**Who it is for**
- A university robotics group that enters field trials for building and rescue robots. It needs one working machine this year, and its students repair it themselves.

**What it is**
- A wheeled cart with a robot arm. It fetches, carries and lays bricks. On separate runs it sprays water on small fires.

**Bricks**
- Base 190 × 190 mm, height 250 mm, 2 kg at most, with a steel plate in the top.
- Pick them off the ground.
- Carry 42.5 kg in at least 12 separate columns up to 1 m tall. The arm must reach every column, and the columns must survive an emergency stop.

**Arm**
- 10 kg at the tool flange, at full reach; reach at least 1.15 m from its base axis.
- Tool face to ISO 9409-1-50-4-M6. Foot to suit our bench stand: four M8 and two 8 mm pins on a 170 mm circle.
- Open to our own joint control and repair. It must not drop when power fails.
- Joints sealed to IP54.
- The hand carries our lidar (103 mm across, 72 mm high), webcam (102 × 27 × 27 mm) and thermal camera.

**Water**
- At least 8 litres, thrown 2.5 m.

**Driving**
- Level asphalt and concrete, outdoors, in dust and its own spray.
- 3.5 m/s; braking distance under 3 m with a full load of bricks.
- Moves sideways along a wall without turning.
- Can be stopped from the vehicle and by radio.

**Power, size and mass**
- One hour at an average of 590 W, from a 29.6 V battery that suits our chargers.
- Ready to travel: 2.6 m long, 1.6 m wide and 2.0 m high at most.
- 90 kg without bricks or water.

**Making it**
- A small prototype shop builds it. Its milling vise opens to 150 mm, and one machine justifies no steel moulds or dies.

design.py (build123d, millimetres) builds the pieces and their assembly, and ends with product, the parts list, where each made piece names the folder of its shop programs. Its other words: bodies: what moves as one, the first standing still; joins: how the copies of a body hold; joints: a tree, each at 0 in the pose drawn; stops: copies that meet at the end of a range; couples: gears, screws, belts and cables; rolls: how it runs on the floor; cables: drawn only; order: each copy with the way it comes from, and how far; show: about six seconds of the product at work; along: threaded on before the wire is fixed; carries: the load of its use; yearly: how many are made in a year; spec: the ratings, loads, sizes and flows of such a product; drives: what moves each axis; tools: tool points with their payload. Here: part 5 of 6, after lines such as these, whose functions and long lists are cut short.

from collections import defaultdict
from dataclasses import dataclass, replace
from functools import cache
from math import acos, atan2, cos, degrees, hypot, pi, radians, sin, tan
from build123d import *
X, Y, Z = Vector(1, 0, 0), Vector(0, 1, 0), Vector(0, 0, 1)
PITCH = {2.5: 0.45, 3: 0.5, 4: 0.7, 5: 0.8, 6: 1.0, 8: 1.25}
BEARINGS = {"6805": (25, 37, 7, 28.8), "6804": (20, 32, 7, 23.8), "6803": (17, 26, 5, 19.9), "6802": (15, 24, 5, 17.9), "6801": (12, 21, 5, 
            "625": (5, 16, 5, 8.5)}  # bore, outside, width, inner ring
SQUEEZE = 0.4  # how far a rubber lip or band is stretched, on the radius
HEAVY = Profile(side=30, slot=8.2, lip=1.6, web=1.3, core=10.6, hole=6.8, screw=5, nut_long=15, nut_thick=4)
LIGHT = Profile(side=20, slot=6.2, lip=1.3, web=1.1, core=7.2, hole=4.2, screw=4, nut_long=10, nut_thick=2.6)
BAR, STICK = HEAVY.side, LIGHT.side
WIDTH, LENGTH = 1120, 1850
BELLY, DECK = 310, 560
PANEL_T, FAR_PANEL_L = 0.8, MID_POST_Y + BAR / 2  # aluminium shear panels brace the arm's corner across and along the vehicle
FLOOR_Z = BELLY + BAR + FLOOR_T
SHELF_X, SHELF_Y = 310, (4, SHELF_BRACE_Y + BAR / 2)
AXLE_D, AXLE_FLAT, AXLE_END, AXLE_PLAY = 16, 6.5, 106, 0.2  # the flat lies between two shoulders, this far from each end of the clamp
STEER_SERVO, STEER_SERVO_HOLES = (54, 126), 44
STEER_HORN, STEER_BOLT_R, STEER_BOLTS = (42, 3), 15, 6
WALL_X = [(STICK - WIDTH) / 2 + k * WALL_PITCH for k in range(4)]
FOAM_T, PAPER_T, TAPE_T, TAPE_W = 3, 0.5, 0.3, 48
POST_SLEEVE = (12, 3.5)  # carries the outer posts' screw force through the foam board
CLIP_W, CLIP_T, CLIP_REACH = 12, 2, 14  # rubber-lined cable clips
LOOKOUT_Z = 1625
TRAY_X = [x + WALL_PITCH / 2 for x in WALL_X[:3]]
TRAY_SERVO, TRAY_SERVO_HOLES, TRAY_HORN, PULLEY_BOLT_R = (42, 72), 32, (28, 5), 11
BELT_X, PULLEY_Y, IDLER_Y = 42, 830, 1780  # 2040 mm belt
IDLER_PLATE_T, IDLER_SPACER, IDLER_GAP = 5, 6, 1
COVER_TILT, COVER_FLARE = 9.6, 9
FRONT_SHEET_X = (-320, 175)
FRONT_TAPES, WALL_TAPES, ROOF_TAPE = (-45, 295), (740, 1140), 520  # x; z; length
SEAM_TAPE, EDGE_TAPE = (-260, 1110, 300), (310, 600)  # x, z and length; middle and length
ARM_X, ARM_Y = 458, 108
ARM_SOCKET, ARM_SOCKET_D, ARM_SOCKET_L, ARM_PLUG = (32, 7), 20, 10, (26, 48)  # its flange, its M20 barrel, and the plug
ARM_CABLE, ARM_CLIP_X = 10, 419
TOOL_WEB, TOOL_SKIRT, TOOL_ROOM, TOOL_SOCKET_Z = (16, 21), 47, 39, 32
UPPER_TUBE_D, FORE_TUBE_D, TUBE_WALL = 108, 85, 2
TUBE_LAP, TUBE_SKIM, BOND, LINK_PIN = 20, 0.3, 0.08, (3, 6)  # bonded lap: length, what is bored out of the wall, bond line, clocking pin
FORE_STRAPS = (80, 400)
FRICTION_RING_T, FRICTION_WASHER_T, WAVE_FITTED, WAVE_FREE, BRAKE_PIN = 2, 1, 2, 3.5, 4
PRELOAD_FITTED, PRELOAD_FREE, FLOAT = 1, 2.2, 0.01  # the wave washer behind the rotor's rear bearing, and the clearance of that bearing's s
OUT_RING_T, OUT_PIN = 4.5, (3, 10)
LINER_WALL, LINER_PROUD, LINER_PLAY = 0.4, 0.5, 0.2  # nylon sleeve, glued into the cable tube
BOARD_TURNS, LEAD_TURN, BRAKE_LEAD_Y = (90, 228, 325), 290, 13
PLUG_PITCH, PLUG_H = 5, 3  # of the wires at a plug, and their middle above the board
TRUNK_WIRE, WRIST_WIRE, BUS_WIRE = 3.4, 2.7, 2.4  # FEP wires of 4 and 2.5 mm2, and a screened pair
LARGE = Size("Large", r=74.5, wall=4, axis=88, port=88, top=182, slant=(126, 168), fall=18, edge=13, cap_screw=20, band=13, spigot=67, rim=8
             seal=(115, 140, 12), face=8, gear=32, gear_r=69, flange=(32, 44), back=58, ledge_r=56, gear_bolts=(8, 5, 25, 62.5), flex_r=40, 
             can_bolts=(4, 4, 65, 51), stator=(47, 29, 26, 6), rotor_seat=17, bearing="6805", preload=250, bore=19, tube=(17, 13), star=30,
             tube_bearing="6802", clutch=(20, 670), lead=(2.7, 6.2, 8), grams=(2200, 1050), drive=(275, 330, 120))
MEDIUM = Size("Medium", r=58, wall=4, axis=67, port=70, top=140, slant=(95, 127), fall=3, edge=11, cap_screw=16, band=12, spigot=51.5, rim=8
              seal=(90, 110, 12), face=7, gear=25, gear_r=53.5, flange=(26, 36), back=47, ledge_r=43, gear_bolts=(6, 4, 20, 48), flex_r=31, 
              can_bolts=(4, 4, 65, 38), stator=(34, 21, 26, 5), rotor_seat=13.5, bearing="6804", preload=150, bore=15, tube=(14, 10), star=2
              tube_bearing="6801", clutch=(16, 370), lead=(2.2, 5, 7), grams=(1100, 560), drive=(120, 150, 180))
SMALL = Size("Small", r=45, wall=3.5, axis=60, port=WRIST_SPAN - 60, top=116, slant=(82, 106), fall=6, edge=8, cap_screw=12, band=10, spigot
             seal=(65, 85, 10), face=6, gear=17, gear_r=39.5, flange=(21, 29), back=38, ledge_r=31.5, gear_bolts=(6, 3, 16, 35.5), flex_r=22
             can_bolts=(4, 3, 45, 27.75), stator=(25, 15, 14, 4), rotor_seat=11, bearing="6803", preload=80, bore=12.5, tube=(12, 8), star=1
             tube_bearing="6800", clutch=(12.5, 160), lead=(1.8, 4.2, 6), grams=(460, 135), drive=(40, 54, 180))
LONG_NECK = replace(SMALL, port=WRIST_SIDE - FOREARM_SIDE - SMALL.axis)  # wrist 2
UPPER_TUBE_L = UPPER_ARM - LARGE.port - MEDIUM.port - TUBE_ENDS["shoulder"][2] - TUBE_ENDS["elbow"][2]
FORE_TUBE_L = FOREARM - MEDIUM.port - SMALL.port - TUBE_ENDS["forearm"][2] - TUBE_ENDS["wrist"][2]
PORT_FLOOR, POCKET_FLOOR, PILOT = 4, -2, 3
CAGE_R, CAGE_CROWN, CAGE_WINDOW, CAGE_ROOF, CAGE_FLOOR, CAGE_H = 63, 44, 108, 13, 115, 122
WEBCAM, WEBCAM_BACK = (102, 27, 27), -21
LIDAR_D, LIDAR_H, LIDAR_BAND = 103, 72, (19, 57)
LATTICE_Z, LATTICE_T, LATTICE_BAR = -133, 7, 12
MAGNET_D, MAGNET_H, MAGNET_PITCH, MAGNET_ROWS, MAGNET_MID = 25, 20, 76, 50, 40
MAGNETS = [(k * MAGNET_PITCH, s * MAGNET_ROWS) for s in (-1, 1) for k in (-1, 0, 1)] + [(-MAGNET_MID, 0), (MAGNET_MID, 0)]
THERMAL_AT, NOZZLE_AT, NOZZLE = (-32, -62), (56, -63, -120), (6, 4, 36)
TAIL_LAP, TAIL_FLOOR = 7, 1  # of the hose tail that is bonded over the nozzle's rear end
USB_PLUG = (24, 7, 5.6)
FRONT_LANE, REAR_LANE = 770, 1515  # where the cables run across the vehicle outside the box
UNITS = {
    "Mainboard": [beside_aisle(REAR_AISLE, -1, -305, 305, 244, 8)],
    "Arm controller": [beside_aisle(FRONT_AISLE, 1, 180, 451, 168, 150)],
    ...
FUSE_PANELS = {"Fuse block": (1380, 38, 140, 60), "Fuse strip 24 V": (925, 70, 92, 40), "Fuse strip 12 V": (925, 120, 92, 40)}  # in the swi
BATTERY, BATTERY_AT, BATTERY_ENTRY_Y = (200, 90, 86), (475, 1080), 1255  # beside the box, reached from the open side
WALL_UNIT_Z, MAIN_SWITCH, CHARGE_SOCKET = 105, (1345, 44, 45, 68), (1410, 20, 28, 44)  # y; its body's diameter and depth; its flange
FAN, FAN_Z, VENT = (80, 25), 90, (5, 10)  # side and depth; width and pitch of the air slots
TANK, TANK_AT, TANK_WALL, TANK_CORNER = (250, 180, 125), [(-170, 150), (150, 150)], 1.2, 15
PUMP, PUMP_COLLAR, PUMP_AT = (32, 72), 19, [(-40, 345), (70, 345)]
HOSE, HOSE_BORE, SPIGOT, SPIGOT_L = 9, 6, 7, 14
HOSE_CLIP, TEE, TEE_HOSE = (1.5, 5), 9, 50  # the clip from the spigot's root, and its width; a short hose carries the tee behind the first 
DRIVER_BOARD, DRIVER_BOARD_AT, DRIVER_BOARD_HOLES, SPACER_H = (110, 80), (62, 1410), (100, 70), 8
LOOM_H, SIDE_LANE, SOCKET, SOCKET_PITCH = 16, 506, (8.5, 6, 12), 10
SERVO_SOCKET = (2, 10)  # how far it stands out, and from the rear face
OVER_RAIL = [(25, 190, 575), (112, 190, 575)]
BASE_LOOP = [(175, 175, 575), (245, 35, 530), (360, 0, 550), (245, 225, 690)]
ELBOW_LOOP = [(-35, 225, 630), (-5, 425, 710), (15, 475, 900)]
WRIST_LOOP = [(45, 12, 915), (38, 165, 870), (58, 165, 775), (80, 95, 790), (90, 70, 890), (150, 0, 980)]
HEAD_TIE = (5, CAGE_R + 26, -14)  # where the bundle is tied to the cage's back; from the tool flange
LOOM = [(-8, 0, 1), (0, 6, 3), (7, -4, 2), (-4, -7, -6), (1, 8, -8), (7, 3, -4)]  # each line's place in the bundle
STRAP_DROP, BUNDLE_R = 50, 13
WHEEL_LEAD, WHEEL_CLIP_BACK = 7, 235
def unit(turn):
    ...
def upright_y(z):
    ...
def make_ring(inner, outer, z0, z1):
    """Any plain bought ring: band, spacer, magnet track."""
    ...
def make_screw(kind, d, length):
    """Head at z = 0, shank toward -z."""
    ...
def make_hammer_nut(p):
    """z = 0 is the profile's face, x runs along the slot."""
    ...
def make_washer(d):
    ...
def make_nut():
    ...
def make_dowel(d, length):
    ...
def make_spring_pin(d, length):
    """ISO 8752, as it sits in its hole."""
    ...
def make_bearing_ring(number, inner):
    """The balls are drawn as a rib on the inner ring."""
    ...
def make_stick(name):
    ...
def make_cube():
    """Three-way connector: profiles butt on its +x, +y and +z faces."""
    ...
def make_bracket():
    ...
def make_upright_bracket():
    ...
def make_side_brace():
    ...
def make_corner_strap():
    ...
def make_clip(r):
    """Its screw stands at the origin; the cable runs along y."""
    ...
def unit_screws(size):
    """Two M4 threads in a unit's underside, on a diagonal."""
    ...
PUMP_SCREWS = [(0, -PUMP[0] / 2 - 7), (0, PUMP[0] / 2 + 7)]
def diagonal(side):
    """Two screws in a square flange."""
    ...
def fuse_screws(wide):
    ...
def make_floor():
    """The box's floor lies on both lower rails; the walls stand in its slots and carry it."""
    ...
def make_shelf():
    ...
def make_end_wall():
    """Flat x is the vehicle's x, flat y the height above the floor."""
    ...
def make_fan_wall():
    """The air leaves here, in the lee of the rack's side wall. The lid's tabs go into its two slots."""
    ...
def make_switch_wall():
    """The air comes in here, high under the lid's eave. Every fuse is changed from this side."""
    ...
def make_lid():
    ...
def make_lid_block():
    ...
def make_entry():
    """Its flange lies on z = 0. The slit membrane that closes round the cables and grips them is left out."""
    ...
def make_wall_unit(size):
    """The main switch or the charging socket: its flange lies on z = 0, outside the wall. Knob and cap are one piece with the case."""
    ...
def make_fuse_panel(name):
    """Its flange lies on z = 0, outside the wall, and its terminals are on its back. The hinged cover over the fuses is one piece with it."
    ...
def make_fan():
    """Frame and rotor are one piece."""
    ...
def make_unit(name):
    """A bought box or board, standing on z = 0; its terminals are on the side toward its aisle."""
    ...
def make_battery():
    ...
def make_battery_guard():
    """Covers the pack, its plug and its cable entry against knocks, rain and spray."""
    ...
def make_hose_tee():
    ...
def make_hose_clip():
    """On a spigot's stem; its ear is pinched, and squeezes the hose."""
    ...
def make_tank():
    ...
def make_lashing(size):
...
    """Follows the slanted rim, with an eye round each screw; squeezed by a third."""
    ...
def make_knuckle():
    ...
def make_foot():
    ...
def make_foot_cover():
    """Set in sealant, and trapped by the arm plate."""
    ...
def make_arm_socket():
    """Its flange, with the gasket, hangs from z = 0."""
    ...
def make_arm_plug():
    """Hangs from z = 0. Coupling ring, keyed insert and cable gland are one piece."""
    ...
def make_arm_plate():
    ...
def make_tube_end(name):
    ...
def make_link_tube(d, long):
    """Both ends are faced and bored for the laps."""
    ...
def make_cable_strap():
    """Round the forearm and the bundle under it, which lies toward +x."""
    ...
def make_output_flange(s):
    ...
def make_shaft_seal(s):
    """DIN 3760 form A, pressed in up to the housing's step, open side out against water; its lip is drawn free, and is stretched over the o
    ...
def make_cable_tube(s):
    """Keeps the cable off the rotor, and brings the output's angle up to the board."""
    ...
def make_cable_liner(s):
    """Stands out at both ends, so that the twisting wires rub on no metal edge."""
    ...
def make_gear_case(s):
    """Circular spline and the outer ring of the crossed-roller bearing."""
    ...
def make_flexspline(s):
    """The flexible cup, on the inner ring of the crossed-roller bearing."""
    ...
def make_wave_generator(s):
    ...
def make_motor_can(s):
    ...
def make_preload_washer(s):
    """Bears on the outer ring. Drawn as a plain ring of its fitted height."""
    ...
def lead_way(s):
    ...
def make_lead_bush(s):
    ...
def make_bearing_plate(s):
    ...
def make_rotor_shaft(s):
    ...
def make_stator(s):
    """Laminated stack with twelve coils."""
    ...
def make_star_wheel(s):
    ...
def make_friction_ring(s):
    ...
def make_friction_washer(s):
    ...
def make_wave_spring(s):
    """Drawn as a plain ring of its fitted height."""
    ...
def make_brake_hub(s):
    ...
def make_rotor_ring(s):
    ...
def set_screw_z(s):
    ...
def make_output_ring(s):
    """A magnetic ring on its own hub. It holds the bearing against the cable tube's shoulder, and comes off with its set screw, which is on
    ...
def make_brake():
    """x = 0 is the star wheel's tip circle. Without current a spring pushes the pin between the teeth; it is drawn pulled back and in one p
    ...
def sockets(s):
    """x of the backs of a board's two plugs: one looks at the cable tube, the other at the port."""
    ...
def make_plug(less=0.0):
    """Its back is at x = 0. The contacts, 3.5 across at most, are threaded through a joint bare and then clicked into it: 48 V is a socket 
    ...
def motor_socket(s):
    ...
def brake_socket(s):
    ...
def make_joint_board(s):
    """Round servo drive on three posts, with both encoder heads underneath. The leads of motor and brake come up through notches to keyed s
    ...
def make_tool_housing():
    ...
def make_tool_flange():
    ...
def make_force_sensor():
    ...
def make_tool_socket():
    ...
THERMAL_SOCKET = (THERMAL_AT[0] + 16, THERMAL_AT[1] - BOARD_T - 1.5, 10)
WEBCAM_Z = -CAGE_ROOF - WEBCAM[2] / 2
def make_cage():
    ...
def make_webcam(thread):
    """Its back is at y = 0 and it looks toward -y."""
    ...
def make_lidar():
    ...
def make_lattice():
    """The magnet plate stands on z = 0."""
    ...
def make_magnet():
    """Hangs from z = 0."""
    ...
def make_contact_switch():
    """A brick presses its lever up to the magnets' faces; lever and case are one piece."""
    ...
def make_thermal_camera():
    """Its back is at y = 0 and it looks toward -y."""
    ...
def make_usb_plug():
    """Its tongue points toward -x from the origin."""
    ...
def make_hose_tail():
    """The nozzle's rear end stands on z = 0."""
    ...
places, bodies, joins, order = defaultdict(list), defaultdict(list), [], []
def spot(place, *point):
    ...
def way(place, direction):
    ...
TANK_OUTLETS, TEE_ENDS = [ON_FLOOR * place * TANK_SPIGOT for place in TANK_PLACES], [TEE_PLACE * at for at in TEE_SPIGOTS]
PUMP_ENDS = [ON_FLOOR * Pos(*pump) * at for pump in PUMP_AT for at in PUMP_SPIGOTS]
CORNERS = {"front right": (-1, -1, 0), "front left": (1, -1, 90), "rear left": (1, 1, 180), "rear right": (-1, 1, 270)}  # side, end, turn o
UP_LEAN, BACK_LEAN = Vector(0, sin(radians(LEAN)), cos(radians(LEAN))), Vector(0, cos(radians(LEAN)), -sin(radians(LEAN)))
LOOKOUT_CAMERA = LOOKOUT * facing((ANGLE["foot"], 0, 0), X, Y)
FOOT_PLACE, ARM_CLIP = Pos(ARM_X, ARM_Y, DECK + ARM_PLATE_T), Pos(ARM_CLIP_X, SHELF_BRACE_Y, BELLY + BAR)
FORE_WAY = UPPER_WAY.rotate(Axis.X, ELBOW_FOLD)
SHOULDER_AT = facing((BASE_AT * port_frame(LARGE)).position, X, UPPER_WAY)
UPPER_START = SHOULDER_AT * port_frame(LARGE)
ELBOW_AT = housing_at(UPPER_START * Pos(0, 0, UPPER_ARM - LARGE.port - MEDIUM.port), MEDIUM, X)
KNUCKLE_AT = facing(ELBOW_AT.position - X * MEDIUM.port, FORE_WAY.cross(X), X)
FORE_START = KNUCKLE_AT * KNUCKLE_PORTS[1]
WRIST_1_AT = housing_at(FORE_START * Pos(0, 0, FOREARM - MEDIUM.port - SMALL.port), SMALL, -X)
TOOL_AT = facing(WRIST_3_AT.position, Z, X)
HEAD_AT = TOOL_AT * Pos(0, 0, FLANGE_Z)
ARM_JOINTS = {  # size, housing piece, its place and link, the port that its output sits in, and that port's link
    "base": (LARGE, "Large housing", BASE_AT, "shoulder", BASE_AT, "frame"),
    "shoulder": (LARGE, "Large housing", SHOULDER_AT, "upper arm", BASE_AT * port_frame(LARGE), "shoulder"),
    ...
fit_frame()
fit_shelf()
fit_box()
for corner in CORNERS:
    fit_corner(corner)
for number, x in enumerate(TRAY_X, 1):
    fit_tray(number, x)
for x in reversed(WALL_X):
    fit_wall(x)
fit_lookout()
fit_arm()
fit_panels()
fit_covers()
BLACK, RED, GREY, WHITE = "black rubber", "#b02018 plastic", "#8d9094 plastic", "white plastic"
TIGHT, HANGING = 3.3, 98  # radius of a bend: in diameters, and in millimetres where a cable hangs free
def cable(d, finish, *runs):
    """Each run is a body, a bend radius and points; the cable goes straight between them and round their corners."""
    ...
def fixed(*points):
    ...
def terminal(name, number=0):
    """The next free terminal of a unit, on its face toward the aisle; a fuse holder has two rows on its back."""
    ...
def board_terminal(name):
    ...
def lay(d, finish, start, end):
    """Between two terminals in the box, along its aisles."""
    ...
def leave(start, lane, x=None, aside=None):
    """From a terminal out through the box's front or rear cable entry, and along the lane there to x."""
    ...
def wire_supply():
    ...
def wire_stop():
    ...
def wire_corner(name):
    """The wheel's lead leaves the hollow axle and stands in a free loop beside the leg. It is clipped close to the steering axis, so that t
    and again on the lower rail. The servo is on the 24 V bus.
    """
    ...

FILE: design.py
def wire_rack():
    socket, y = DECK - TRAY_SERVO[1] + SERVO_SOCKET[1], PULLEY_Y - TRAY_SERVO[0] / 2 - SERVO_SOCKET[0]
    for x in TRAY_X:
        cable(5, BLACK, fixed(*leave(terminal("Fuse strip 24 V"), FRONT_LANE), (x + BELT_X, FRONT_LANE, socket), (x + BELT_X, y, socket)))
    x, low = WALL_X[3] + STICK / 2 + 5, DECK + 90
    down = [(370, 830, DECK - BAR), (370, 830, low - 40), (x, upright_y(low) + 15, low), (x, upright_y(LOOKOUT_Z - 120) + 15, LOOKOUT_Z - 120)]
    plug = min((spot(LOOKOUT_CAMERA, s * 35, 0, 0) for s in (-1, 1)), key=lambda p: p.Z)
    cable(4, BLACK, fixed(*leave(terminal("Mainboard"), FRONT_LANE, 370), *down, plug + BACK_LEAN * 30, plug))


def in_bundle(name, k, d):
    """The place of wire k among the three in a joint's cable tube."""
    return way(ARM_JOINTS[name][2], unit(120 * k) * 0.62 * d)


def to_tube(name, k, shift):
    """Wire k, from a joint's board down its cable tube."""
    s, _, at, link, _, other = ARM_JOINTS[name]
    return [(link, TIGHT, [spot(at, sockets(s)[0], k * PLUG_PITCH, s.plug_z), *[spot(at, 0, 0, z) + shift for z in (s.plug_z, s.plate_top)]]),
            (other, TIGHT, [spot(at, 0, 0, POCKET_FLOOR) + shift])]


def to_port(name, k, shift):
    """Wire k, from a joint's board down beside the motor, toward the port."""
    s, _, at, link, *_ = ARM_JOINTS[name]
    beside = s.can_r + 6.5
    return [(link, TIGHT, [*[spot(at, x, k * PLUG_PITCH, s.plug_z) for x in (sockets(s)[1], beside)], spot(at, beside, 0, s.axis) + shift])]


def backward(runs):
    return [(body, bend, points[::-1]) for body, bend, points in reversed(runs)]


def wire_arm():
    """One sheathed cable is plugged into the foot. From there two 48 V wires and the bus go from board to board through each joint's hollow middle, to one keyed plug at each end."""
    clip, plug = spot(ARM_CLIP, ARM_CABLE / 2 + CLIP_REACH, 0, ARM_CABLE / 2 + CLIP_T), spot(FOOT_PLACE, 0, 0, -ARM_SOCKET[1] - ARM_PLUG[1])
    cable(ARM_CABLE, BLACK, ("frame", 5, [*leave(terminal("Arm controller"), FRONT_LANE, clip.X, -21), clip + Y * 150, clip - Y * 120, plug - Z * 110, plug]))
    for k, finish in ((1, RED), (-1, BLACK), (0, GREY)):
        trunk, wrist = (TRUNK_WIRE, WRIST_WIRE) if k else (BUS_WIRE, BUS_WIRE)
        shift = in_bundle("base", k, TRUNK_WIRE)
        cable(trunk, finish, fixed(spot(FOOT_PLACE, 0, 0, 10) + shift), *backward(to_tube("base", k, shift)))
        shift = in_bundle("shoulder", k, TRUNK_WIRE)
        cable(trunk, finish, *to_port("base", k, shift), *backward(to_tube("shoulder", k, shift)))
        near, far = (way(at, Y * k * TRUNK_WIRE) for at in (SHOULDER_AT, ELBOW_AT))
        twist = ("upper arm", TIGHT, [spot(UPPER_START, k * TRUNK_WIRE, 0, UPPER_TUBE_L / 2)])
        cable(trunk, finish, *to_port("shoulder", k, near), twist, *backward(to_port("elbow", k, far)))
        shift = in_bundle("elbow", k, WRIST_WIRE)
        cable(wrist, finish, *to_tube("elbow", k, shift), ("forearm", 15, [KNUCKLE_AT.position + shift]), *backward(to_port("wrist 1", k, way(WRIST_1_AT, Y * k * WRIST_WIRE))))
        for name, following in (("wrist 1", "wrist 2"), ("wrist 2", "wrist 3")):
            shift = in_bundle(name, k, WRIST_WIRE)
            cable(wrist, finish, *to_tube(name, k, shift), *backward(to_port(following, k, shift)))
    cable(3, GREY, *to_tube("wrist 3", 0, Vector()), ("tool", TIGHT, [spot(TOOL_AT, 0, 0, 3 - TOOL_WEB[1])]))
    for s, _, at, link, *_ in ARM_JOINTS.values():
        (x, y), d = lead_way(s), s.lead[0]
        for k, finish in ((1, RED), (-1, BLACK), (0, WHITE)):
            u, v, _ = unit(120 * k) * 0.6 * d
            cable(d, finish, (link, TIGHT, [spot(at, *p) for p in ((x + u, y + v, s.stack[1] + s.stator[3]), (x + u, y + v, s.plug_z), (motor_socket(s)[0], y + k * d, s.plug_z))]))
        for finish, side in ((RED, 0.7), (BLACK, -0.7)):
            x, y, z = -s.star - 9.5, BRAKE_LEAD_Y + side, s.plate_top + 6 - side
            cable(1, finish, (link, TIGHT, [spot(at, *p) for p in ((x, 5, z), (x, y, z), (x, y, s.plug_z), (brake_socket(s)[0], y, s.plug_z))]))


def dress(d, finish, shift, source, at_head):
    """Outside the arm: through the clip on the frame's side, in loops past shoulder and elbow, under the forearm's straps, and in a loop to the head.

    Drawn taut round the links, the bundle needs at most 1190 mm between the clip and the first strap, and 540 between the second strap and the cage,
    anywhere in the arm's ranges. The loops hold 1320 and 670.
    """
    def run(body, points, bend=HANGING / d):
        return (body, bend, [Vector(ARM_X + x, ARM_Y + y, z) + Vector(shift) for x, y, z in points])

    under = FORE_START.position - Z * STRAP_DROP + Vector(shift[0], 0, shift[2])
    strapped = ("forearm", 4, [under + FORE_WAY * along for along in (FORE_STRAPS[0] - 42, FORE_STRAPS[1] + 50)])
    cable(d, finish, fixed(*source), run("frame", OVER_RAIL, 5), run("frame", BASE_LOOP), run("shoulder", ELBOW_LOOP), strapped, run("forearm", WRIST_LOOP),
          ("tool", 4, [spot(HEAD_AT, *p) for p in (Vector(HEAD_TIE) + shift, *at_head)]))


def wire_head():
    foot = Vector(ARM_X + 25, 330, FLOOR_Z + LOOM_H + 20)

    def from_floor(start, k):
        end = foot + X * 7 * (k - 2)
        return [*leave(start, FRONT_LANE, end.X), end]

    under, lidar = LATTICE_Z - 5, 10 - CAGE_FLOOR
    usb, rear = Vector(THERMAL_SOCKET) + (USB_PLUG[0], 0, LATTICE_Z), CAGE_R + 24
    dress(7, GREY, LOOM[0], from_floor(terminal("Lidar interface"), 0), [(0, rear, lidar), (0, LIDAR_D / 2, lidar)])
    dress(4, BLACK, LOOM[1], from_floor(terminal("Mainboard"), 1), [(25, CAGE_R - 10, WEBCAM_Z), (25, WEBCAM_BACK, WEBCAM_Z)])
    over = LATTICE_Z + 34
    dress(4, WHITE, LOOM[2], from_floor(terminal("Mainboard"), 2), [(30, rear, over), (72, 45, over), (72, -40, over), (50, usb.Y - 2, over - 6), usb + X * 20, usb])
    dress(5, BLACK, LOOM[3], from_floor(board_terminal("magnets"), 3), [(0, rear, under), (0, MAGNET_ROWS + MAGNET_D / 2, under)])
    dress(3, BLACK, LOOM[4], from_floor(board_terminal("switch"), 4), [(22, rear, under - 4), (22, 0, under - 4), (10, 0, under - 4)])
    chain = [MAGNETS[k] for k in (4, 5, 7, 2, 1, 0, 6, 3)]
    for a, b in zip(chain, chain[1:]):
        a, b = Vector(a), Vector(b)
        rim = (b - a).normalized() * MAGNET_D / 2
        for finish, high in ((RED, under + 1), (BLACK, under - 1)):
            cable(1.4, finish, ("tool", TIGHT, [spot(HEAD_AT, p.X, p.Y, high) for p in (a + rim, b - rim)]))

    # Both tanks feed the first pump through the tee, and the pumps work in series: 0.1 L/s at 1.5 bar, which is 15 W of their 72 W. Hose, spigots and lift take 1.2 bar;
    # the rest drives the water out of the nozzle at 8 m/s, a jet that carries 3 m when level.
    (_, tank), (_, across, on), (inlet, *between, outlet) = ([spot(at, 0, 0, SPIGOT_L) for at in ends] for ends in (TANK_OUTLETS, TEE_ENDS, PUMP_ENDS))
    for points in ((tank, (tank.X, across.Y, across.Z), across), (on, (on.X, inlet.Y, inlet.Z), inlet), between):
        cable(HOSE, WHITE, fixed(*points))
    x, y, nozzle = NOZZLE_AT
    dress(HOSE, WHITE, LOOM[5], [outlet, outlet + X * 80, foot - X * 40 + Z * 20],
          [(50, rear, nozzle + 9), (88, 45, nozzle + 9), (84, 2, nozzle + 9), (x, y + 32, nozzle), (x, y + TAIL_FLOOR + SPIGOT_L, nozzle)])
    for (x, y), name in zip(PUMP_AT, ("pump 1", "pump 2")):
        top = FLOOR_Z + PUMP[1]
        lay(4, RED, board_terminal(name), terminal("Safety relay"))
        cable(4, RED, fixed(*leave(terminal("Safety relay"), SHELF_Y[1] + 120), (x, y, top + 30), (x, y, top)))


# Rails: battery 29.6 V (33.6 V full) -> 100 A main fuse -> main switch -> contactor -> a 40 A fuse for each wheel driver, 50 A for the converter
#   to 48 V (25 A) and 40 A for that to 24 V (40 A). Between switch and contactor: 15 A for the converter to 12 V (25 A). Ahead of the switch:
#   15 A for the charging socket. A supply drawn as one cable has two cores.
#   24 V fuse strip, behind the servo contactor: 10 A for each steering servo (1 mm2), 2 A for each tray servo (0.5 mm2).
#   12 V fuse strip: 15 A mainboard and fan, 10 A magnet and pump board, 2 A each for router and lidar interface, 3 A for the safety relay with radio stop and coils.
# Stop: the button and the radio stop open the safety relay's two channels. At once it cuts both pumps and drops the servo contactor, so that the four steering and
#   three tray servos are without power and stand in their gearing (category 0); a signal contact has the mainboard drop its commands. It also opens the arm
#   controller's stop channels, so that the arm ramps down under power, and sets the wheel drivers' brake input: 4 x 15 N m stop 145 kg from 4 m/s in 2.5 m.
#   After 2 s it drops the contactor, and with it the joint brakes, and the brake relays (category 1). Without current those short each wheel's phases: on a 5 % slope
#   the vehicle can then creep, at 0.15 m/s. It is made for level ground, and is parked with its wheels steered across one another.
# Hub motors: three phases and the Hall sensors in one cable each, through the front or rear brake relay to its wheel driver; the drivers are on USB.
#   They limit the vehicle to 4 m/s, which a full battery would exceed.
# Steering and tray servos, with their own drivers and encoders: a four-core cable each, 24 V and RS-485, from the 24 V fuse strip.
# Arm: 48 V and bus from the controller to the foot's socket, the six joint boards in turn and the force sensor. The controller limits and fuses the arm at
#   25 A, which takes a large joint at peak torque and full speed (23 A); the wires are 4 mm2 up to the elbow and 2.5 mm2 beyond. Each board
#   feeds its motor by three leads and its brake by two, and carries the heads of both encoders.
# Head: lidar to its interface; webcam and thermal camera by USB to the mainboard; eight magnets in parallel (2 A, only to let go), the contact switch and
#   both pumps (3 A each, through the safety relay) to the magnet and pump board, whose controller module has its own USB socket. Operator camera: USB to the mainboard.
wire_supply()
wire_stop()
for corner in CORNERS:
    wire_corner(corner)
wire_rack()
wire_arm()
wire_head()


# ================================================================ the product

EXTRUDED, MACHINED = ("aluminium 6063-T6", "aluminium"), ("aluminium 6061-T6", "aluminium")
CAST, PLYWOOD = ("aluminium A356", "#7f7b73 paint"), ("plywood", "beech")
WHITE_PRINT, GREY_PRINT = ("PA12", "white plastic"), ("PA12", "#a9a9a6 plastic")
FOAM_BOARD = ("foam", "#eceaf6 plastic")  # flame-retardant rigid foam board with plastic faces, listed by its core
BRONZE, BOX_BOARD = ("phosphor bronze", "bronze"), ("plywood", "dark grey paint")
STEERING_RING = "crossed roller bearing RU42, 20 x 70 x 12, sealed"
STEERING = "smart servo actuator 54 x 54 x 126, 24 V 200 W, cycloidal 502:1, with driver and encoders"
TRAY_DRIVE = "smart servo actuator 42 x 42 x 72, 24 V 10 W, 300:1, with driver and encoder"
HUB_MOTOR = "brushless hub motor 350 W, wound for 293 rpm at 29.6 V, with Hall sensors and 10 inch tyre"
LIDAR = "lidar, 16 beams, 103 x 72, 12 V 8 W"


def made(folder, material, finish):
    return {"folder": folder, "material": material, "finish": finish}


def sized(s, folder, material, finish):
    return made(f"{s.name.lower()}_{folder}", material, finish)


def bought(name, grams, finish, material="aluminium 6061-T6", threads=None):
    return {"bought": name, "grams": grams, "finish": finish, "material": material, **({"threads": threads} if threads else {})}


def thread(d, start, end):
    return {"male": False, "d": d, "pitch": PITCH[d], "from": start, "to": end}


def tapped(d, points, z, depth):
    return [thread(d, (x, y, z), (x, y, z + depth)) for x, y in points]


def stud(d, pitch, long):
    return [{"male": True, "d": d, "pitch": pitch, "from": [0, 0, 0], "to": [0, 0, -long]}]


def coupling(male, z):
    return {"male": male, "d": ARM_SOCKET_D, "pitch": 1.5, "from": [0, 0, z], "to": [0, 0, z - ARM_SOCKET_L]}


def floor_unit(piece, name, grams, finish, material):
    return bought(name, grams, finish, material, tapped(4, unit_screws(UNITS[piece][0][2]), 0, 8))


def fuse_panel(piece, name, grams):
    return bought(name, grams, "black plastic", "PA6", tapped(4, fuse_screws(FUSE_PANELS[piece][2]), 0, 8))


def hammer_nut(p, grams):
    return bought(f"hammer nut M{p.screw} for slot {p.slot:.0f}", grams, "zinc steel", "mild steel S235", tapped(p.screw, [(0, 0)], -p.lip - p.nut_thick, p.lip + p.nut_thick - 0.3))


def gear(s, share, threads=None):
    return bought(f"strain wave reducer size {s.gear}, 100:1, with crossed roller bearing", round(s.grams[0] * share), "steel", "alloy steel 42CrMo4", threads)


def motor(s, share, finish):
    return bought(f"frameless motor {2 * s.stator[0]} x {s.stator[2]}, 48 V", round(s.grams[1] * share), finish, "electrical steel M270-35A")


def band(s):
    return bought(f"flat rubber ring {2 * s.r:.0f} x {s.band} x 2", round(s.r * s.band / 70), "black rubber", "rubber EPDM")


def port_pin(s):
    _, d, long = s.pins
    return bought(f"slotted spring pin {d} x {long}, heavy series", round(d * d * long / 270, 1), "blackened steel", "spring steel")


def seal(s):
    return bought("shaft seal DIN 3760 A {} x {} x {}".format(*s.seal), round(s.seal[1] * s.seal[2] / 20), "black rubber", "rubber NBR")


def encoder_ring(s):
    return bought(f"magnetic encoder ring, bore {2 * s.track_r:.0f}", round(s.track_r / 4, 1), "blackened steel", "stainless steel 430")


def output_ring(s):
    r = s.steady[0] / 2
    return bought(f"magnetic encoder ring on a hub, bore {s.steady[0]}", round(r), "blackened steel", "stainless steel 430", [thread(2.5, (-r - 4, 0, set_screw_z(s)), (-r, 0, set_screw_z(s)))])


def wave_spring(s):
    name = f"wave spring for shaft {2 * s.barrel:.0f}, bore {2 * s.clutch[0]:.0f}, {WAVE_FREE} free, {s.clutch[1]} N at {WAVE_FITTED}"
    return bought(name, round(s.clutch[1] / 150, 1), "steel", "spring steel")

def preload_washer(s):
    bore = BEARINGS[s.bearing][1]
    return bought(f"wave washer for ball bearings, housing {bore}, {PRELOAD_FREE} free, {s.preload:.0f} N at {PRELOAD_FITTED}", round(bore / 50, 1), "steel", "spring steel")


def cable_liner(s):
    long = s.tube_top - POCKET_FLOOR + 2 * LINER_PROUD
    return bought(f"nylon sleeve, bore {s.tube[1] - LINER_PLAY - 2 * LINER_WALL:g}, wall {LINER_WALL}, {long:g} long", round(s.tube[1] * long / 800, 1), "white plastic", "PA12")


def lead_bush(s):
    return bought(f"rubber cable bush {s.lead[2]} x {s.lead[1]} x {s.race + 2}", 0.2, "black rubber", "rubber EPDM")


def joint_board(s):
    return bought(f"round servo drive {2 * s.can_r - 1:.0f} mm, 48 V {s.gear - 9} A, two encoder heads, brake output", round(s.can_r**2 / 35), "green plastic", "FR4")


def tape(long, finish="#77797b plastic"):
    return bought(f"cloth tape {TAPE_W} x {long}", round(long / 100, 1), finish, "fabric")


def each(names, value):
    return {name: value for name in names}


if __name__ == "__main__":
    assembly = Compound(children=[
        *[at * make_stick("Lower rail") for at in places["Lower rail"]],  # Lower rail
        *[at * make_stick("Upper rail") for at in places["Upper rail"]],  # Upper rail
        *[at * make_stick("Cross member") for at in places["Cross member"]],  # Cross member
        *[at * make_stick("Front member") for at in places["Front member"]],  # Front member
        *[at * make_stick("Frame post") for at in places["Frame post"]],  # Frame post
        *[at * make_cube() for at in places["Cube connector"]],  # Cube connector
        *[at * make_floor() for at in places["Floor"]],  # Floor
        *[at * make_shelf() for at in places["Tank shelf"]],  # Tank shelf
        *[at * make_end_wall() for at in places["End wall"]],  # End wall
        *[at * make_fan_wall() for at in places["Fan wall"]],  # Fan wall
        *[at * make_switch_wall() for at in places["Switch wall"]],  # Switch wall
        *[at * make_lid() for at in places["Box lid"]],  # Box lid
        *[at * make_lid_block() for at in places["Lid block"]],  # Lid block
        *[at * make_entry() for at in places["Cable entry"]],  # Cable entry
        *[at * make_wall_unit(MAIN_SWITCH) for at in places["Main switch"]],  # Main switch
        *[at * make_wall_unit(CHARGE_SOCKET) for at in places["Charging socket"]],  # Charging socket
        *[at * make_fan() for at in places["Fan"]],  # Fan
        *[at * make_unit("Mainboard") for at in places["Mainboard"]],  # Mainboard
        *[at * make_unit("Arm controller") for at in places["Arm controller"]],  # Arm controller
        *[at * make_unit("Router") for at in places["Router"]],  # Router
        *[at * make_unit("Wheel driver") for at in places["Wheel driver"]],  # Wheel driver
        *[at * make_unit("Converter 48 V") for at in places["Converter 48 V"]],  # Converter 48 V
        *[at * make_unit("Converter 24 V") for at in places["Converter 24 V"]],  # Converter 24 V
        *[at * make_unit("Converter 12 V") for at in places["Converter 12 V"]],  # Converter 12 V
        *[at * make_fuse_panel("Fuse block") for at in places["Fuse block"]],  # Fuse block
        *[at * make_fuse_panel("Fuse strip 24 V") for at in places["Fuse strip 24 V"]],  # Fuse strip 24 V
        *[at * make_fuse_panel("Fuse strip 12 V") for at in places["Fuse strip 12 V"]],  # Fuse strip 12 V
        *[at * make_unit("Safety relay") for at in places["Safety relay"]],  # Safety relay
        *[at * make_unit("Brake relay") for at in places["Brake relay"]],  # Brake relay
        *[at * make_unit("Contactor") for at in places["Contactor"]],  # Contactor
        *[at * make_unit("Servo contactor") for at in places["Servo contactor"]],  # Servo contactor
        *[at * make_unit("Radio stop") for at in places["Radio stop"]],  # Radio stop
        *[at * make_unit("Lidar interface") for at in places["Lidar interface"]],  # Lidar interface
        *[at * make_battery() for at in places["Battery"]],  # Battery
        *[at * make_lashing(BATTERY) for at in places["Battery strap"]],  # Battery strap
        *[at * make_battery_guard() for at in places["Battery guard"]],  # Battery guard
        *[at * make_tank() for at in places["Tank"]],  # Tank
        *[at * make_lashing(TANK) for at in places["Tank strap"]],  # Tank strap
        *[at * make_pump() for at in places["Pump"]],  # Pump
        *[at * make_hose_tee() for at in places["Hose tee"]],  # Hose tee
        *[at * make_hose_clip() for at in places["Hose clip"]],  # Hose clip
        *[at * make_ring(HOSE_BORE / 2, HOSE / 2, 0, SPIGOT_L) for at in places["Hose end"]],  # Hose end
        *[at * make_ring(HOSE_BORE / 2, HOSE / 2, 0, TEE_HOSE) for at in places["Short hose"]],  # Short hose
        *[at * make_driver_board() for at in places["Magnet and pump board"]],  # Magnet and pump board
        *[at * make_ring(1.6, 3, 0, SPACER_H) for at in places["Board spacer"]],  # Board spacer
        *[at * make_nut() for at in places["Nut M3"]],  # Nut M3
        *[at * make_stop_button() for at in places["Stop button"]],  # Stop button
        *[at * make_corner_plate() for at in places["Corner plate"]],  # Corner plate
        *[at * make_servo(STEER_SERVO, STEER_SERVO_HOLES, STEER_HORN, 4) for at in places["Steering servo"]],  # Steering servo
        *[at * make_horn(STEER_HORN, STEER_BOLTS, STEER_BOLT_R, 4) for at in places["Steering horn"]],  # Steering horn
        *[at * make_steering_hub() for at in places["Steering hub"]],  # Steering hub
        *[at * make_steering_ring(False) for at in places["Steering bearing outer"]],  # Steering bearing outer
        *[at * make_steering_ring(True) for at in places["Steering bearing inner"]],  # Steering bearing inner
        *[at * make_leg_flange() for at in places["Leg flange"]],  # Leg flange
        *[at * make_leg() for at in places["Leg"]],  # Leg
        *[at * make_axle_block() for at in places["Axle block"]],  # Axle block
        *[at * make_axle_clamp() for at in places["Axle clamp"]],  # Axle clamp
        *[at * make_hub_stator() for at in places["Hub stator"]],  # Hub stator
        *[at * make_hub_shell() for at in places["Hub shell"]],  # Hub shell
        *[at * make_hub_magnets() for at in places["Hub magnets"]],  # Hub magnets
        *[at * make_hub_cover() for at in places["Hub cover"]],  # Hub cover
        *[at * make_ring(AXLE_D / 2, 17.5, 0, 10) for at in places["Hub bearing"]],  # Hub bearing
        *[at * make_tyre() for at in places["Tyre"]],  # Tyre
        *[at * make_clip(WHEEL_LEAD / 2) for at in places["Lead clip"]],  # Lead clip
        *[at * make_clip(BUNDLE_R) for at in places["Bundle clip"]],  # Bundle clip
        *[at * make_stick("Slide rail") for at in places["Slide rail"]],  # Slide rail
        *[at * make_bracket() for at in places["Bracket"]],  # Bracket
        *[at * make_slider() for at in places["Slider"]],  # Slider
        *[at * make_buffer() for at in places["Buffer"]],  # Buffer
        *[at * make_servo_plate() for at in places["Servo plate"]],  # Servo plate
        *[at * make_servo(TRAY_SERVO, TRAY_SERVO_HOLES, TRAY_HORN, 3) for at in places["Tray servo"]],  # Tray servo
        *[at * make_horn(TRAY_HORN, 4, PULLEY_BOLT_R, 3) for at in places["Tray horn"]],  # Tray horn
        *[at * make_pulley() for at in places["Pulley"]],  # Pulley
        *[at * make_idler_plate() for at in places["Idler plate"]],  # Idler plate
        *[at * make_ring(2.65, 4, 0, IDLER_SPACER) for at in places["Idler spacer"]],  # Idler spacer
        *[at * make_idler() for at in places["Idler"]],  # Idler
        *[at * make_top_flange() for at in places["Top flange"]],  # Top flange
        *[at * make_bearing_ring("625", True) for at in places["Bearing 625 inner"]],  # Bearing 625 inner
        *[at * make_bearing_ring("625", False) for at in places["Bearing 625 outer"]],  # Bearing 625 outer
        *[at * make_belt() for at in places["Belt"]],  # Belt
        *[at * make_belt_clamp() for at in places["Belt clamp"]],  # Belt clamp
        *[at * make_stick("Tray tail") for at in places["Tray tail"]],  # Tray tail
        *[at * make_stick("Tray post") for at in places["Tray post"]],  # Tray post
        *[at * make_tray_base() for at in places["Tray base"]],  # Tray base
        *[at * make_cheek() for at in places["Cheek"]],  # Cheek
        *[at * make_riser() for at in places["Riser"]],  # Riser
        *[at * make_riser(True) for at in places["Last riser"]],  # Last riser
        *[at * make_bin_floor() for at in places["Bin floor"]],  # Bin floor
        *[at * make_rest_shoe() for at in places["Rest shoe"]],  # Rest shoe
        *[at * make_back_rest() for at in places["Back rest"]],  # Back rest
        *[at * make_stick("Upright") for at in places["Upright"]],  # Upright
        *[at * make_stick("Side upright") for at in places["Side upright"]],  # Side upright
        *[at * make_upright_bracket() for at in places["Upright bracket"]],  # Upright bracket
        *[at * make_stick("Rear post") for at in places["Rear post"]],  # Rear post
        *[at * make_stick("Top rail") for at in places["Top rail"]],  # Top rail
        *[at * make_stick("Side top rail") for at in places["Side top rail"]],  # Side top rail
        *[at * make_corner_strap() for at in places["Corner strap"]],  # Corner strap
        *[at * make_wall_sheet() for at in places["Wall sheet"]],  # Wall sheet
        *[at * make_side_wall() for at in places["Side wall"]],  # Side wall
        *[at * make_stick("Outer post") for at in places["Outer post"]],  # Outer post
        *[at * make_ring(2.65, POST_SLEEVE[0] / 2, 0, POST_SLEEVE[1]) for at in places["Post sleeve"]],  # Post sleeve
        *[at * make_ledge() for at in places["Cover ledge"]],  # Cover ledge
        *[at * make_webcam(5) for at in places["Operator camera"]],  # Operator camera
        *[at * make_arm_plate() for at in places["Arm plate"]],  # Arm plate
        *[at * make_dowel(8, 16) for at in places["Dowel 8x16"]],  # Dowel 8x16
        *[at * make_dowel(*OUT_PIN) for at in places["Dowel 3x10"]],  # Dowel 3x10
        *[at * make_dowel(*LINK_PIN) for at in places["Dowel 3x6"]],  # Dowel 3x6
        *[at * make_foot() for at in places["Foot"]],  # Foot
        *[at * make_foot_cover() for at in places["Foot cover"]],  # Foot cover
        *[at * make_arm_socket() for at in places["Arm socket"]],  # Arm socket
        *[at * make_arm_plug() for at in places["Arm plug"]],  # Arm plug
        *[at * make_clip(ARM_CABLE / 2) for at in places["Arm cable clip"]],  # Arm cable clip
        *[at * make_housing(LARGE) for at in places["Large housing"]],  # Large housing
        *[at * make_housing(MEDIUM) for at in places["Medium housing"]],  # Medium housing
        *[at * make_housing(SMALL) for at in places["Small housing"]],  # Small housing
        *[at * make_housing(LONG_NECK) for at in places["Long-neck housing"]],  # Long-neck housing
        *[at * make_knuckle() for at in places["Elbow knuckle"]],  # Elbow knuckle
        *[at * make_cap(LARGE) for at in places["Large cap"]],  # Large cap
        *[at * make_cap(MEDIUM) for at in places["Medium cap"]],  # Medium cap
        *[at * make_cap(SMALL) for at in places["Small cap"]],  # Small cap
        *[at * make_cap_gasket(LARGE) for at in places["Large cap gasket"]],  # Large cap gasket
        *[at * make_cap_gasket(MEDIUM) for at in places["Medium cap gasket"]],  # Medium cap gasket
        *[at * make_cap_gasket(SMALL) for at in places["Small cap gasket"]],  # Small cap gasket
        *[at * make_ring(LARGE.neck - SQUEEZE, LARGE.r, -LARGE.band, 0) for at in places["Large band"]],  # Large band
        *[at * make_ring(MEDIUM.neck - SQUEEZE, MEDIUM.r, -MEDIUM.band, 0) for at in places["Medium band"]],  # Medium band
        *[at * make_ring(SMALL.neck - SQUEEZE, SMALL.r, -SMALL.band, 0) for at in places["Small band"]],  # Small band
        *[at * make_spring_pin(*LARGE.pins[1:]) for at in places["Large port pin"]],  # Large port pin
        *[at * make_spring_pin(*MEDIUM.pins[1:]) for at in places["Medium port pin"]],  # Medium port pin
        *[at * make_spring_pin(*SMALL.pins[1:]) for at in places["Small port pin"]],  # Small port pin
        *[at * make_shaft_seal(LARGE) for at in places["Large seal"]],  # Large seal
        *[at * make_shaft_seal(MEDIUM) for at in places["Medium seal"]],  # Medium seal
        *[at * make_shaft_seal(SMALL) for at in places["Small seal"]],  # Small seal
        *[at * make_output_flange(LARGE) for at in places["Large output flange"]],  # Large output flange
        *[at * make_output_flange(MEDIUM) for at in places["Medium output flange"]],  # Medium output flange
        *[at * make_output_flange(SMALL) for at in places["Small output flange"]],  # Small output flange
        *[at * make_cable_tube(LARGE) for at in places["Large cable tube"]],  # Large cable tube
        *[at * make_cable_tube(MEDIUM) for at in places["Medium cable tube"]],  # Medium cable tube
        *[at * make_cable_tube(SMALL) for at in places["Small cable tube"]],  # Small cable tube
        *[at * make_cable_liner(LARGE) for at in places["Large cable liner"]],  # Large cable liner
        *[at * make_cable_liner(MEDIUM) for at in places["Medium cable liner"]],  # Medium cable liner
        *[at * make_cable_liner(SMALL) for at in places["Small cable liner"]],  # Small cable liner
        *[at * make_gear_case(LARGE) for at in places["Large gear case"]],  # Large gear case
        *[at * make_gear_case(MEDIUM) for at in places["Medium gear case"]],  # Medium gear case
        *[at * make_gear_case(SMALL) for at in places["Small gear case"]],  # Small gear case
        *[at * make_flexspline(LARGE) for at in places["Large flexspline"]],  # Large flexspline
        *[at * make_flexspline(MEDIUM) for at in places["Medium flexspline"]],  # Medium flexspline
        *[at * make_flexspline(SMALL) for at in places["Small flexspline"]],  # Small flexspline
        *[at * make_wave_generator(LARGE) for at in places["Large wave generator"]],  # Large wave generator
        *[at * make_wave_generator(MEDIUM) for at in places["Medium wave generator"]],  # Medium wave generator
        *[at * make_wave_generator(SMALL) for at in places["Small wave generator"]],  # Small wave generator
        *[at * make_motor_can(LARGE) for at in places["Large motor can"]],  # Large motor can
        *[at * make_motor_can(MEDIUM) for at in places["Medium motor can"]],  # Medium motor can
        *[at * make_motor_can(SMALL) for at in places["Small motor can"]],  # Small motor can
        *[at * make_stator(LARGE) for at in places["Large stator"]],  # Large stator
        *[at * make_stator(MEDIUM) for at in places["Medium stator"]],  # Medium stator
        *[at * make_stator(SMALL) for at in places["Small stator"]],  # Small stator
        *[at * make_ring(LARGE.rotor_seat, LARGE.stator[1] - 0.5, *LARGE.stack) for at in places["Large rotor"]],  # Large rotor
        *[at * make_ring(MEDIUM.rotor_seat, MEDIUM.stator[1] - 0.5, *MEDIUM.stack) for at in places["Medium rotor"]],  # Medium rotor
        *[at * make_ring(SMALL.rotor_seat, SMALL.stator[1] - 0.5, *SMALL.stack) for at in places["Small rotor"]],  # Small rotor
        *[at * make_rotor_shaft(LARGE) for at in places["Large rotor shaft"]],  # Large rotor shaft
        *[at * make_rotor_shaft(MEDIUM) for at in places["Medium rotor shaft"]],  # Medium rotor shaft
        *[at * make_rotor_shaft(SMALL) for at in places["Small rotor shaft"]],  # Small rotor shaft
        *[at * make_bearing_plate(LARGE) for at in places["Large bearing plate"]],  # Large bearing plate
        *[at * make_bearing_plate(MEDIUM) for at in places["Medium bearing plate"]],  # Medium bearing plate
        *[at * make_bearing_plate(SMALL) for at in places["Small bearing plate"]],  # Small bearing plate
        *[at * make_lead_bush(LARGE) for at in places["Large lead bush"]],  # Large lead bush
        *[at * make_lead_bush(MEDIUM) for at in places["Medium lead bush"]],  # Medium lead bush
        *[at * make_lead_bush(SMALL) for at in places["Small lead bush"]],  # Small lead bush
        *[at * make_star_wheel(LARGE) for at in places["Large star wheel"]],  # Large star wheel
        *[at * make_star_wheel(MEDIUM) for at in places["Medium star wheel"]],  # Medium star wheel
        *[at * make_star_wheel(SMALL) for at in places["Small star wheel"]],  # Small star wheel
        *[at * make_friction_ring(LARGE) for at in places["Large friction ring"]],  # Large friction ring
        *[at * make_friction_ring(MEDIUM) for at in places["Medium friction ring"]],  # Medium friction ring
        *[at * make_friction_ring(SMALL) for at in places["Small friction ring"]],  # Small friction ring
        *[at * make_friction_washer(LARGE) for at in places["Large friction washer"]],  # Large friction washer
        *[at * make_friction_washer(MEDIUM) for at in places["Medium friction washer"]],  # Medium friction washer
        *[at * make_friction_washer(SMALL) for at in places["Small friction washer"]],  # Small friction washer
        *[at * make_wave_spring(LARGE) for at in places["Large wave spring"]],  # Large wave spring
        *[at * make_wave_spring(MEDIUM) for at in places["Medium wave spring"]],  # Medium wave spring
        *[at * make_wave_spring(SMALL) for at in places["Small wave spring"]],  # Small wave spring
        *[at * make_preload_washer(LARGE) for at in places["Large preload washer"]],  # Large preload washer
        *[at * make_preload_washer(MEDIUM) for at in places["Medium preload washer"]],  # Medium preload washer
        *[at * make_preload_washer(SMALL) for at in places["Small preload washer"]],  # Small preload washer
        *[at * make_brake_hub(LARGE) for at in places["Large brake hub"]],  # Large brake hub
        *[at * make_brake_hub(MEDIUM) for at in places["Medium brake hub"]],  # Medium brake hub
        *[at * make_brake_hub(SMALL) for at in places["Small brake hub"]],  # Small brake hub
        *[at * make_rotor_ring(LARGE) for at in places["Large rotor encoder ring"]],  # Large rotor encoder ring
        *[at * make_rotor_ring(MEDIUM) for at in places["Medium rotor encoder ring"]],  # Medium rotor encoder ring
        *[at * make_rotor_ring(SMALL) for at in places["Small rotor encoder ring"]],  # Small rotor encoder ring
        *[at * make_output_ring(LARGE) for at in places["Large output encoder ring"]],  # Large output encoder ring
        *[at * make_output_ring(MEDIUM) for at in places["Medium output encoder ring"]],  # Medium output encoder ring
        *[at * make_output_ring(SMALL) for at in places["Small output encoder ring"]],  # Small output encoder ring
        *[at * make_joint_board(LARGE) for at in places["Large joint board"]],  # Large joint board
        *[at * make_joint_board(MEDIUM) for at in places["Medium joint board"]],  # Medium joint board
        *[at * make_joint_board(SMALL) for at in places["Small joint board"]],  # Small joint board
        *[at * make_plug() for at in places["Joint plug"]],  # Joint plug
        *[at * make_brake() for at in places["Brake solenoid"]],  # Brake solenoid
        *[at * make_bearing_ring("6805", True) for at in places["Bearing 6805 inner"]],  # Bearing 6805 inner
        *[at * make_bearing_ring("6805", False) for at in places["Bearing 6805 outer"]],  # Bearing 6805 outer
        *[at * make_bearing_ring("6804", True) for at in places["Bearing 6804 inner"]],  # Bearing 6804 inner
        *[at * make_bearing_ring("6804", False) for at in places["Bearing 6804 outer"]],  # Bearing 6804 outer
        *[at * make_bearing_ring("6803", True) for at in places["Bearing 6803 inner"]],  # Bearing 6803 inner
        *[at * make_bearing_ring("6803", False) for at in places["Bearing 6803 outer"]],  # Bearing 6803 outer
        *[at * make_bearing_ring("6802", True) for at in places["Bearing 6802 inner"]],  # Bearing 6802 inner
        *[at * make_bearing_ring("6802", False) for at in places["Bearing 6802 outer"]],  # Bearing 6802 outer
        *[at * make_bearing_ring("6801", True) for at in places["Bearing 6801 inner"]],  # Bearing 6801 inner
        *[at * make_bearing_ring("6801", False) for at in places["Bearing 6801 outer"]],  # Bearing 6801 outer
        *[at * make_bearing_ring("6800", True) for at in places["Bearing 6800 inner"]],  # Bearing 6800 inner
        *[at * make_bearing_ring("6800", False) for at in places["Bearing 6800 outer"]],  # Bearing 6800 outer
        *[at * make_tube_end("shoulder") for at in places["Shoulder tube end"]],  # Shoulder tube end
        *[at * make_tube_end("elbow") for at in places["Elbow tube end"]],  # Elbow tube end
        *[at * make_tube_end("forearm") for at in places["Forearm tube end"]],  # Forearm tube end
        *[at * make_tube_end("wrist") for at in places["Wrist tube end"]],  # Wrist tube end
        *[at * make_link_tube(UPPER_TUBE_D, UPPER_TUBE_L) for at in places["Upper arm tube"]],  # Upper arm tube
        *[at * make_link_tube(FORE_TUBE_D, FORE_TUBE_L) for at in places["Forearm tube"]],  # Forearm tube
        *[at * make_cable_strap() for at in places["Cable strap"]],  # Cable strap
        *[at * make_tool_housing() for at in places["Tool housing"]],  # Tool housing
        *[at * make_force_sensor() for at in places["Force sensor"]],  # Force sensor
        *[at * make_tool_flange() for at in places["Tool flange"]],  # Tool flange
        *[at * make_tool_socket() for at in places["Tool socket"]],  # Tool socket
        *[at * make_dowel(6, 12) for at in places["Dowel 6x12"]],  # Dowel 6x12
        *[at * make_cage() for at in places["Sensor cage"]],  # Sensor cage
        *[at * make_ring(2, 2.5, -6, 0) for at in places["Insert M4"]],  # Insert M4
        *[at * make_webcam(4) for at in places["Webcam"]],  # Webcam
        *[at * make_lidar() for at in places["Lidar"]],  # Lidar
        *[at * make_ring(LIDAR_D / 2 - 3, LIDAR_D / 2 - 0.5, *LIDAR_BAND) for at in places["Lidar window"]],  # Lidar window
        *[at * make_screw("Tripod", 6.35, 13) for at in places["Tripod screw"]],  # Tripod screw
        *[at * make_lattice() for at in places["Magnet plate"]],  # Magnet plate
        *[at * make_magnet() for at in places["Magnet"]],  # Magnet
        *[at * make_contact_switch() for at in places["Contact switch"]],  # Contact switch
        *[at * make_thermal_camera() for at in places["Thermal camera"]],  # Thermal camera
        *[at * make_ring(NOZZLE[1] / 2, NOZZLE[0] / 2, 0, NOZZLE[2]) for at in places["Nozzle"]],  # Nozzle
        *[at * make_hose_tail() for at in places["Hose tail"]],  # Hose tail
        *[at * make_usb_plug() for at in places["USB plug"]],  # USB plug
        *[at * make_panel(WIDTH) for at in places["Front panel"]],  # Front panel
        *[at * make_panel(FAR_PANEL_L) for at in places["Far panel"]],  # Far panel
        *[at * make_side_brace() for at in places["Side brace"]],  # Side brace
        *[at * make_panel(FRONT_SHEET_X[1] - FRONT_SHEET_X[0], PAPER_T) for at in places["Front sheet"]],  # Front sheet
        *[at * make_side_sheet() for at in places["Side sheet"]],  # Side sheet
        *[at * make_deck_cover() for at in places["Deck cover"]],  # Deck cover
        *[at * make_side_cover() for at in places["Side cover"]],  # Side cover
        *[at * make_tape(150) for at in places["Tape"]],  # Tape
        *[at * make_side_tape() for at in places["Side tape"]],  # Side tape
        *[at * make_hem_tape() for at in places["Hem tape"]],  # Hem tape
        *[at * make_seam_tape() for at in places["Seam tape"]],  # Seam tape
        *[at * make_folded_tape(TAPE_W, 40, 110, 90) for at in places["Wall tape"]],  # Wall tape
        *[at * make_folded_tape(ROOF_TAPE, 18, 30, 90) for at in places["Roof tape"]],  # Roof tape
        *[at * make_tape(WIDTH / 2 - TAPE_W - FRONT_SHEET_X[1] - 2) for at in places["Long tape"]],  # Long tape
        *[at * make_tape(DECK - BELLY) for at in places["Corner tape"]],  # Corner tape
        *[at * make_folded_tape(EDGE_TAPE[1], 24, 24, 90 - COVER_FLARE) for at in places["Edge tape"]],  # Edge tape
        *[at * make_folded_tape(TAPE_W, 110, 60, 90 - COVER_TILT) for at in places["Front tape"]],  # Front tape
        *[at * make_film() for at in places["Film"]],  # Film
        *[at * make_washer(4) for at in places["Washer M4"]],  # Washer M4
        *[at * make_washer(5) for at in places["Washer M5"]],  # Washer M5
        *[at * make_washer(6) for at in places["Washer M6"]],  # Washer M6
        *[at * make_washer(8) for at in places["Washer M8"]],  # Washer M8
        *[at * make_hammer_nut(HEAVY) for at in places["Hammer nut M5"]],  # Hammer nut M5
        *[at * make_hammer_nut(LIGHT) for at in places["Hammer nut M4"]],  # Hammer nut M4
        *[at * make_screw("Button", 4, 10) for at in places["Button screw M4x10"]],  # Button screw M4x10
        *[at * make_screw("Button", 4, 12) for at in places["Button screw M4x12"]],  # Button screw M4x12
        *[at * make_screw("Button", 4, 14) for at in places["Button screw M4x14"]],  # Button screw M4x14
        *[at * make_screw("Button", 4, 30) for at in places["Button screw M4x30"]],  # Button screw M4x30
        *[at * make_screw("Button", 4, 6) for at in places["Button screw M4x6"]],  # Button screw M4x6
        *[at * make_screw("Button", 4, 8) for at in places["Button screw M4x8"]],  # Button screw M4x8
        *[at * make_screw("Button", 5, 10) for at in places["Button screw M5x10"]],  # Button screw M5x10
        *[at * make_screw("Button", 5, 12) for at in places["Button screw M5x12"]],  # Button screw M5x12
        *[at * make_screw("Button", 5, 14) for at in places["Button screw M5x14"]],  # Button screw M5x14
        *[at * make_screw("Button", 5, 16) for at in places["Button screw M5x16"]],  # Button screw M5x16
        *[at * make_screw("Button", 5, 30) for at in places["Button screw M5x30"]],  # Button screw M5x30
        *[at * make_screw("Button", 5, 8) for at in places["Button screw M5x8"]],  # Button screw M5x8
        *[at * make_screw("Button", 8, 20) for at in places["Button screw M8x20"]],  # Button screw M8x20
        *[at * make_screw("Cap", 2.5, 10) for at in places["Cap screw M2.5x10"]],  # Cap screw M2.5x10
        *[at * make_screw("Cap", 2.5, 8) for at in places["Cap screw M2.5x8"]],  # Cap screw M2.5x8
        *[at * make_screw("Cap", 3, 12) for at in places["Cap screw M3x12"]],  # Cap screw M3x12
        *[at * make_screw("Cap", 3, 16) for at in places["Cap screw M3x16"]],  # Cap screw M3x16
        *[at * make_screw("Cap", 3, 20) for at in places["Cap screw M3x20"]],  # Cap screw M3x20
        *[at * make_screw("Cap", 3, 25) for at in places["Cap screw M3x25"]],  # Cap screw M3x25
        *[at * make_screw("Cap", 3, 30) for at in places["Cap screw M3x30"]],  # Cap screw M3x30
        *[at * make_screw("Cap", 3, 45) for at in places["Cap screw M3x45"]],  # Cap screw M3x45
        *[at * make_screw("Cap", 3, 8) for at in places["Cap screw M3x8"]],  # Cap screw M3x8
        *[at * make_screw("Cap", 4, 12) for at in places["Cap screw M4x12"]],  # Cap screw M4x12
        *[at * make_screw("Cap", 4, 14) for at in places["Cap screw M4x14"]],  # Cap screw M4x14
        *[at * make_screw("Cap", 4, 16) for at in places["Cap screw M4x16"]],  # Cap screw M4x16
        *[at * make_screw("Cap", 4, 20) for at in places["Cap screw M4x20"]],  # Cap screw M4x20
        *[at * make_screw("Cap", 4, 65) for at in places["Cap screw M4x65"]],  # Cap screw M4x65
        *[at * make_screw("Cap", 5, 16) for at in places["Cap screw M5x16"]],  # Cap screw M5x16
        *[at * make_screw("Cap", 5, 20) for at in places["Cap screw M5x20"]],  # Cap screw M5x20
        *[at * make_screw("Cap", 5, 25) for at in places["Cap screw M5x25"]],  # Cap screw M5x25
        *[at * make_screw("Cap", 5, 30) for at in places["Cap screw M5x30"]],  # Cap screw M5x30
        *[at * make_screw("Cap", 6, 16) for at in places["Cap screw M6x16"]],  # Cap screw M6x16
        *[at * make_screw("Cap", 6, 20) for at in places["Cap screw M6x20"]],  # Cap screw M6x20
        *[at * make_screw("Cap", 8, 25) for at in places["Cap screw M8x25"]],  # Cap screw M8x25
        *[at * make_screw("Countersunk", 3, 10) for at in places["Countersunk screw M3x10"]],  # Countersunk screw M3x10
        *[at * make_screw("Countersunk", 3, 16) for at in places["Countersunk screw M3x16"]],  # Countersunk screw M3x16
        *[at * make_screw("Countersunk", 4, 12) for at in places["Countersunk screw M4x12"]],  # Countersunk screw M4x12
        *[at * make_screw("Countersunk", 4, 16) for at in places["Countersunk screw M4x16"]],  # Countersunk screw M4x16
        *[at * make_screw("Countersunk", 4, 20) for at in places["Countersunk screw M4x20"]],  # Countersunk screw M4x20
        *[at * make_screw("Set", 2.5, 4) for at in places["Set screw M2.5x4"]],  # Set screw M2.5x4
        *[at * make_screw("Tapping", 2.9, 13) for at in places["Tapping screw 2.9x13"]],  # Tapping screw 2.9x13
        *[at * make_screw("Tapping", 2.9, 16) for at in places["Tapping screw 2.9x16"]],  # Tapping screw 2.9x16
        *[at * make_screw("Tapping", 2.9, 9.5) for at in places["Tapping screw 2.9x9.5"]],  # Tapping screw 2.9x9.5
    ])

STEERS, WHEELS = [c + " steering" for c in CORNERS], [c + " wheel" for c in CORNERS]
product = {
    "name": "Brick-laying and fire-fighting mobile manipulator",
    "yearly": 1,
    "pieces": {
        "Lower rail": made("lower_rail", *EXTRUDED),
        "Upper rail": made("upper_rail", *EXTRUDED),
        "Cross member": made("cross_member", *EXTRUDED),
        "Front member": made("front_member", *EXTRUDED),
        "Frame post": made("frame_post", *EXTRUDED),
        "Cube connector": bought("three-way cube connector 30 x 30", 30, "aluminium", "aluminium A380"),
        "Tank shelf": made("tank_shelf", *BOX_BOARD),
        "Floor": made("floor", *BOX_BOARD),
        "End wall": made("end_wall", *BOX_BOARD),
        "Fan wall": made("fan_wall", *BOX_BOARD),
        "Switch wall": made("switch_wall", *BOX_BOARD),
        "Lid block": made("lid_block", "beech", "beech"),
        "Box lid": made("box_lid", *FOAM_BOARD),
        "Cable entry": bought("membrane cable entry 66 x 34, IP54", 12, "black rubber", "rubber EPDM"),
        "Main switch": bought("battery main switch 48 V 200 A", 170, "#c0281e plastic", "PA6", tapped(4, diagonal(MAIN_SWITCH[3]), 0, 8)),
        "Charging socket": bought("charging socket 60 V 15 A with cap", 30, "black plastic", "PA6", tapped(4, diagonal(CHARGE_SOCKET[3]), 0, 8)),
        "Fan": bought("fan 80 x 25, 12 V 2 W", 75, "black plastic", "PBT-GF30", tapped(4, diagonal(FAN[0]), 0, 8)),
        "Mainboard": floor_unit("Mainboard", "ATX mainboard 12 V 120 W with processor, cooler, memory and RS-485 adapter", 1250, "#20252b plastic", "FR4"),
        "Arm controller": floor_unit("Arm controller", "OEM robot controller 48 V, 350 W typical, output fused and limited at 25 A", 2800, "#55585c paint", "aluminium 5052-H32"),
        "Router": floor_unit("Router", "wireless router 12 V 12 W", 280, "black plastic", "ABS"),
        "Wheel driver": floor_unit("Wheel driver", "dual brushless motor driver 48 V 2 x 40 A with brake input", 110, "#1d2a22 plastic", "FR4"),
        "Converter 48 V": floor_unit("Converter 48 V", "DC converter 48 V 25 A", 800, "aluminium", "aluminium 6063-T6"),
        "Converter 24 V": floor_unit("Converter 24 V", "DC converter 24 V 40 A", 500, "aluminium", "aluminium 6063-T6"),

        "Converter 12 V": floor_unit("Converter 12 V", "DC converter 12 V 25 A", 350, "aluminium", "aluminium 6063-T6"),
        "Fuse block": fuse_panel("Fuse block", "panel fuse block 58 V with splash cover, 100 A main fuse, four switched and two live ways", 160),
        "Fuse strip 24 V": fuse_panel("Fuse strip 24 V", "panel blade fuse holder 32 V with splash cover, seven ways, with bus terminals", 90),
        "Fuse strip 12 V": fuse_panel("Fuse strip 12 V", "panel blade fuse holder 32 V with splash cover, five ways", 70),
        "Safety relay": floor_unit("Safety relay", "safety relay 12 V 3 W, two channels, instant and delayed 6 A contacts", 200, "#e0b818 plastic", "PA6"),
        "Brake relay": floor_unit("Brake relay", "relay module 12 V 6 W, four changeover contacts 40 A", 150, "black plastic", "PA6"),
        "Contactor": floor_unit("Contactor", "contactor 100 A, coil 12 V 2 W, with stud cover", 190, "black plastic", "PA6"),
        "Servo contactor": floor_unit("Servo contactor", "power relay 24 V 50 A, normally open, coil 12 V 2 W", 90, "black plastic", "PA6"),
        "Radio stop": floor_unit("Radio stop", "radio stop receiver 12 to 36 V 1 W", 90, "grey plastic", "ABS"),
        "Lidar interface": floor_unit("Lidar interface", "lidar interface box 12 V 8 W", 110, "black plastic", "ABS"),
        "Battery": bought("lithium polymer battery 8S 29.6 V 20 Ah with protection and thermistor", 3500, "#1f3f8f plastic", "PVC"),
        "Battery strap": bought("webbing strap 25 x 450 with buckle", 20, "black fabric", "fabric"),
        "Battery guard": made("battery_guard", "aluminium 5052-H32", "aluminium"),
        "Tank": bought("water tank 5 L with vented cap and outlet", 190, "white plastic", "HDPE"),
        "Tank strap": bought("webbing strap 25 x 700 with buckle", 28, "black fabric", "fabric"),
        "Pump": bought("washer pump 12 V 3 A, 0.75 bar at 6 L/min", 90, "black plastic", "PA6", tapped(4, PUMP_SCREWS, 0, 8)),
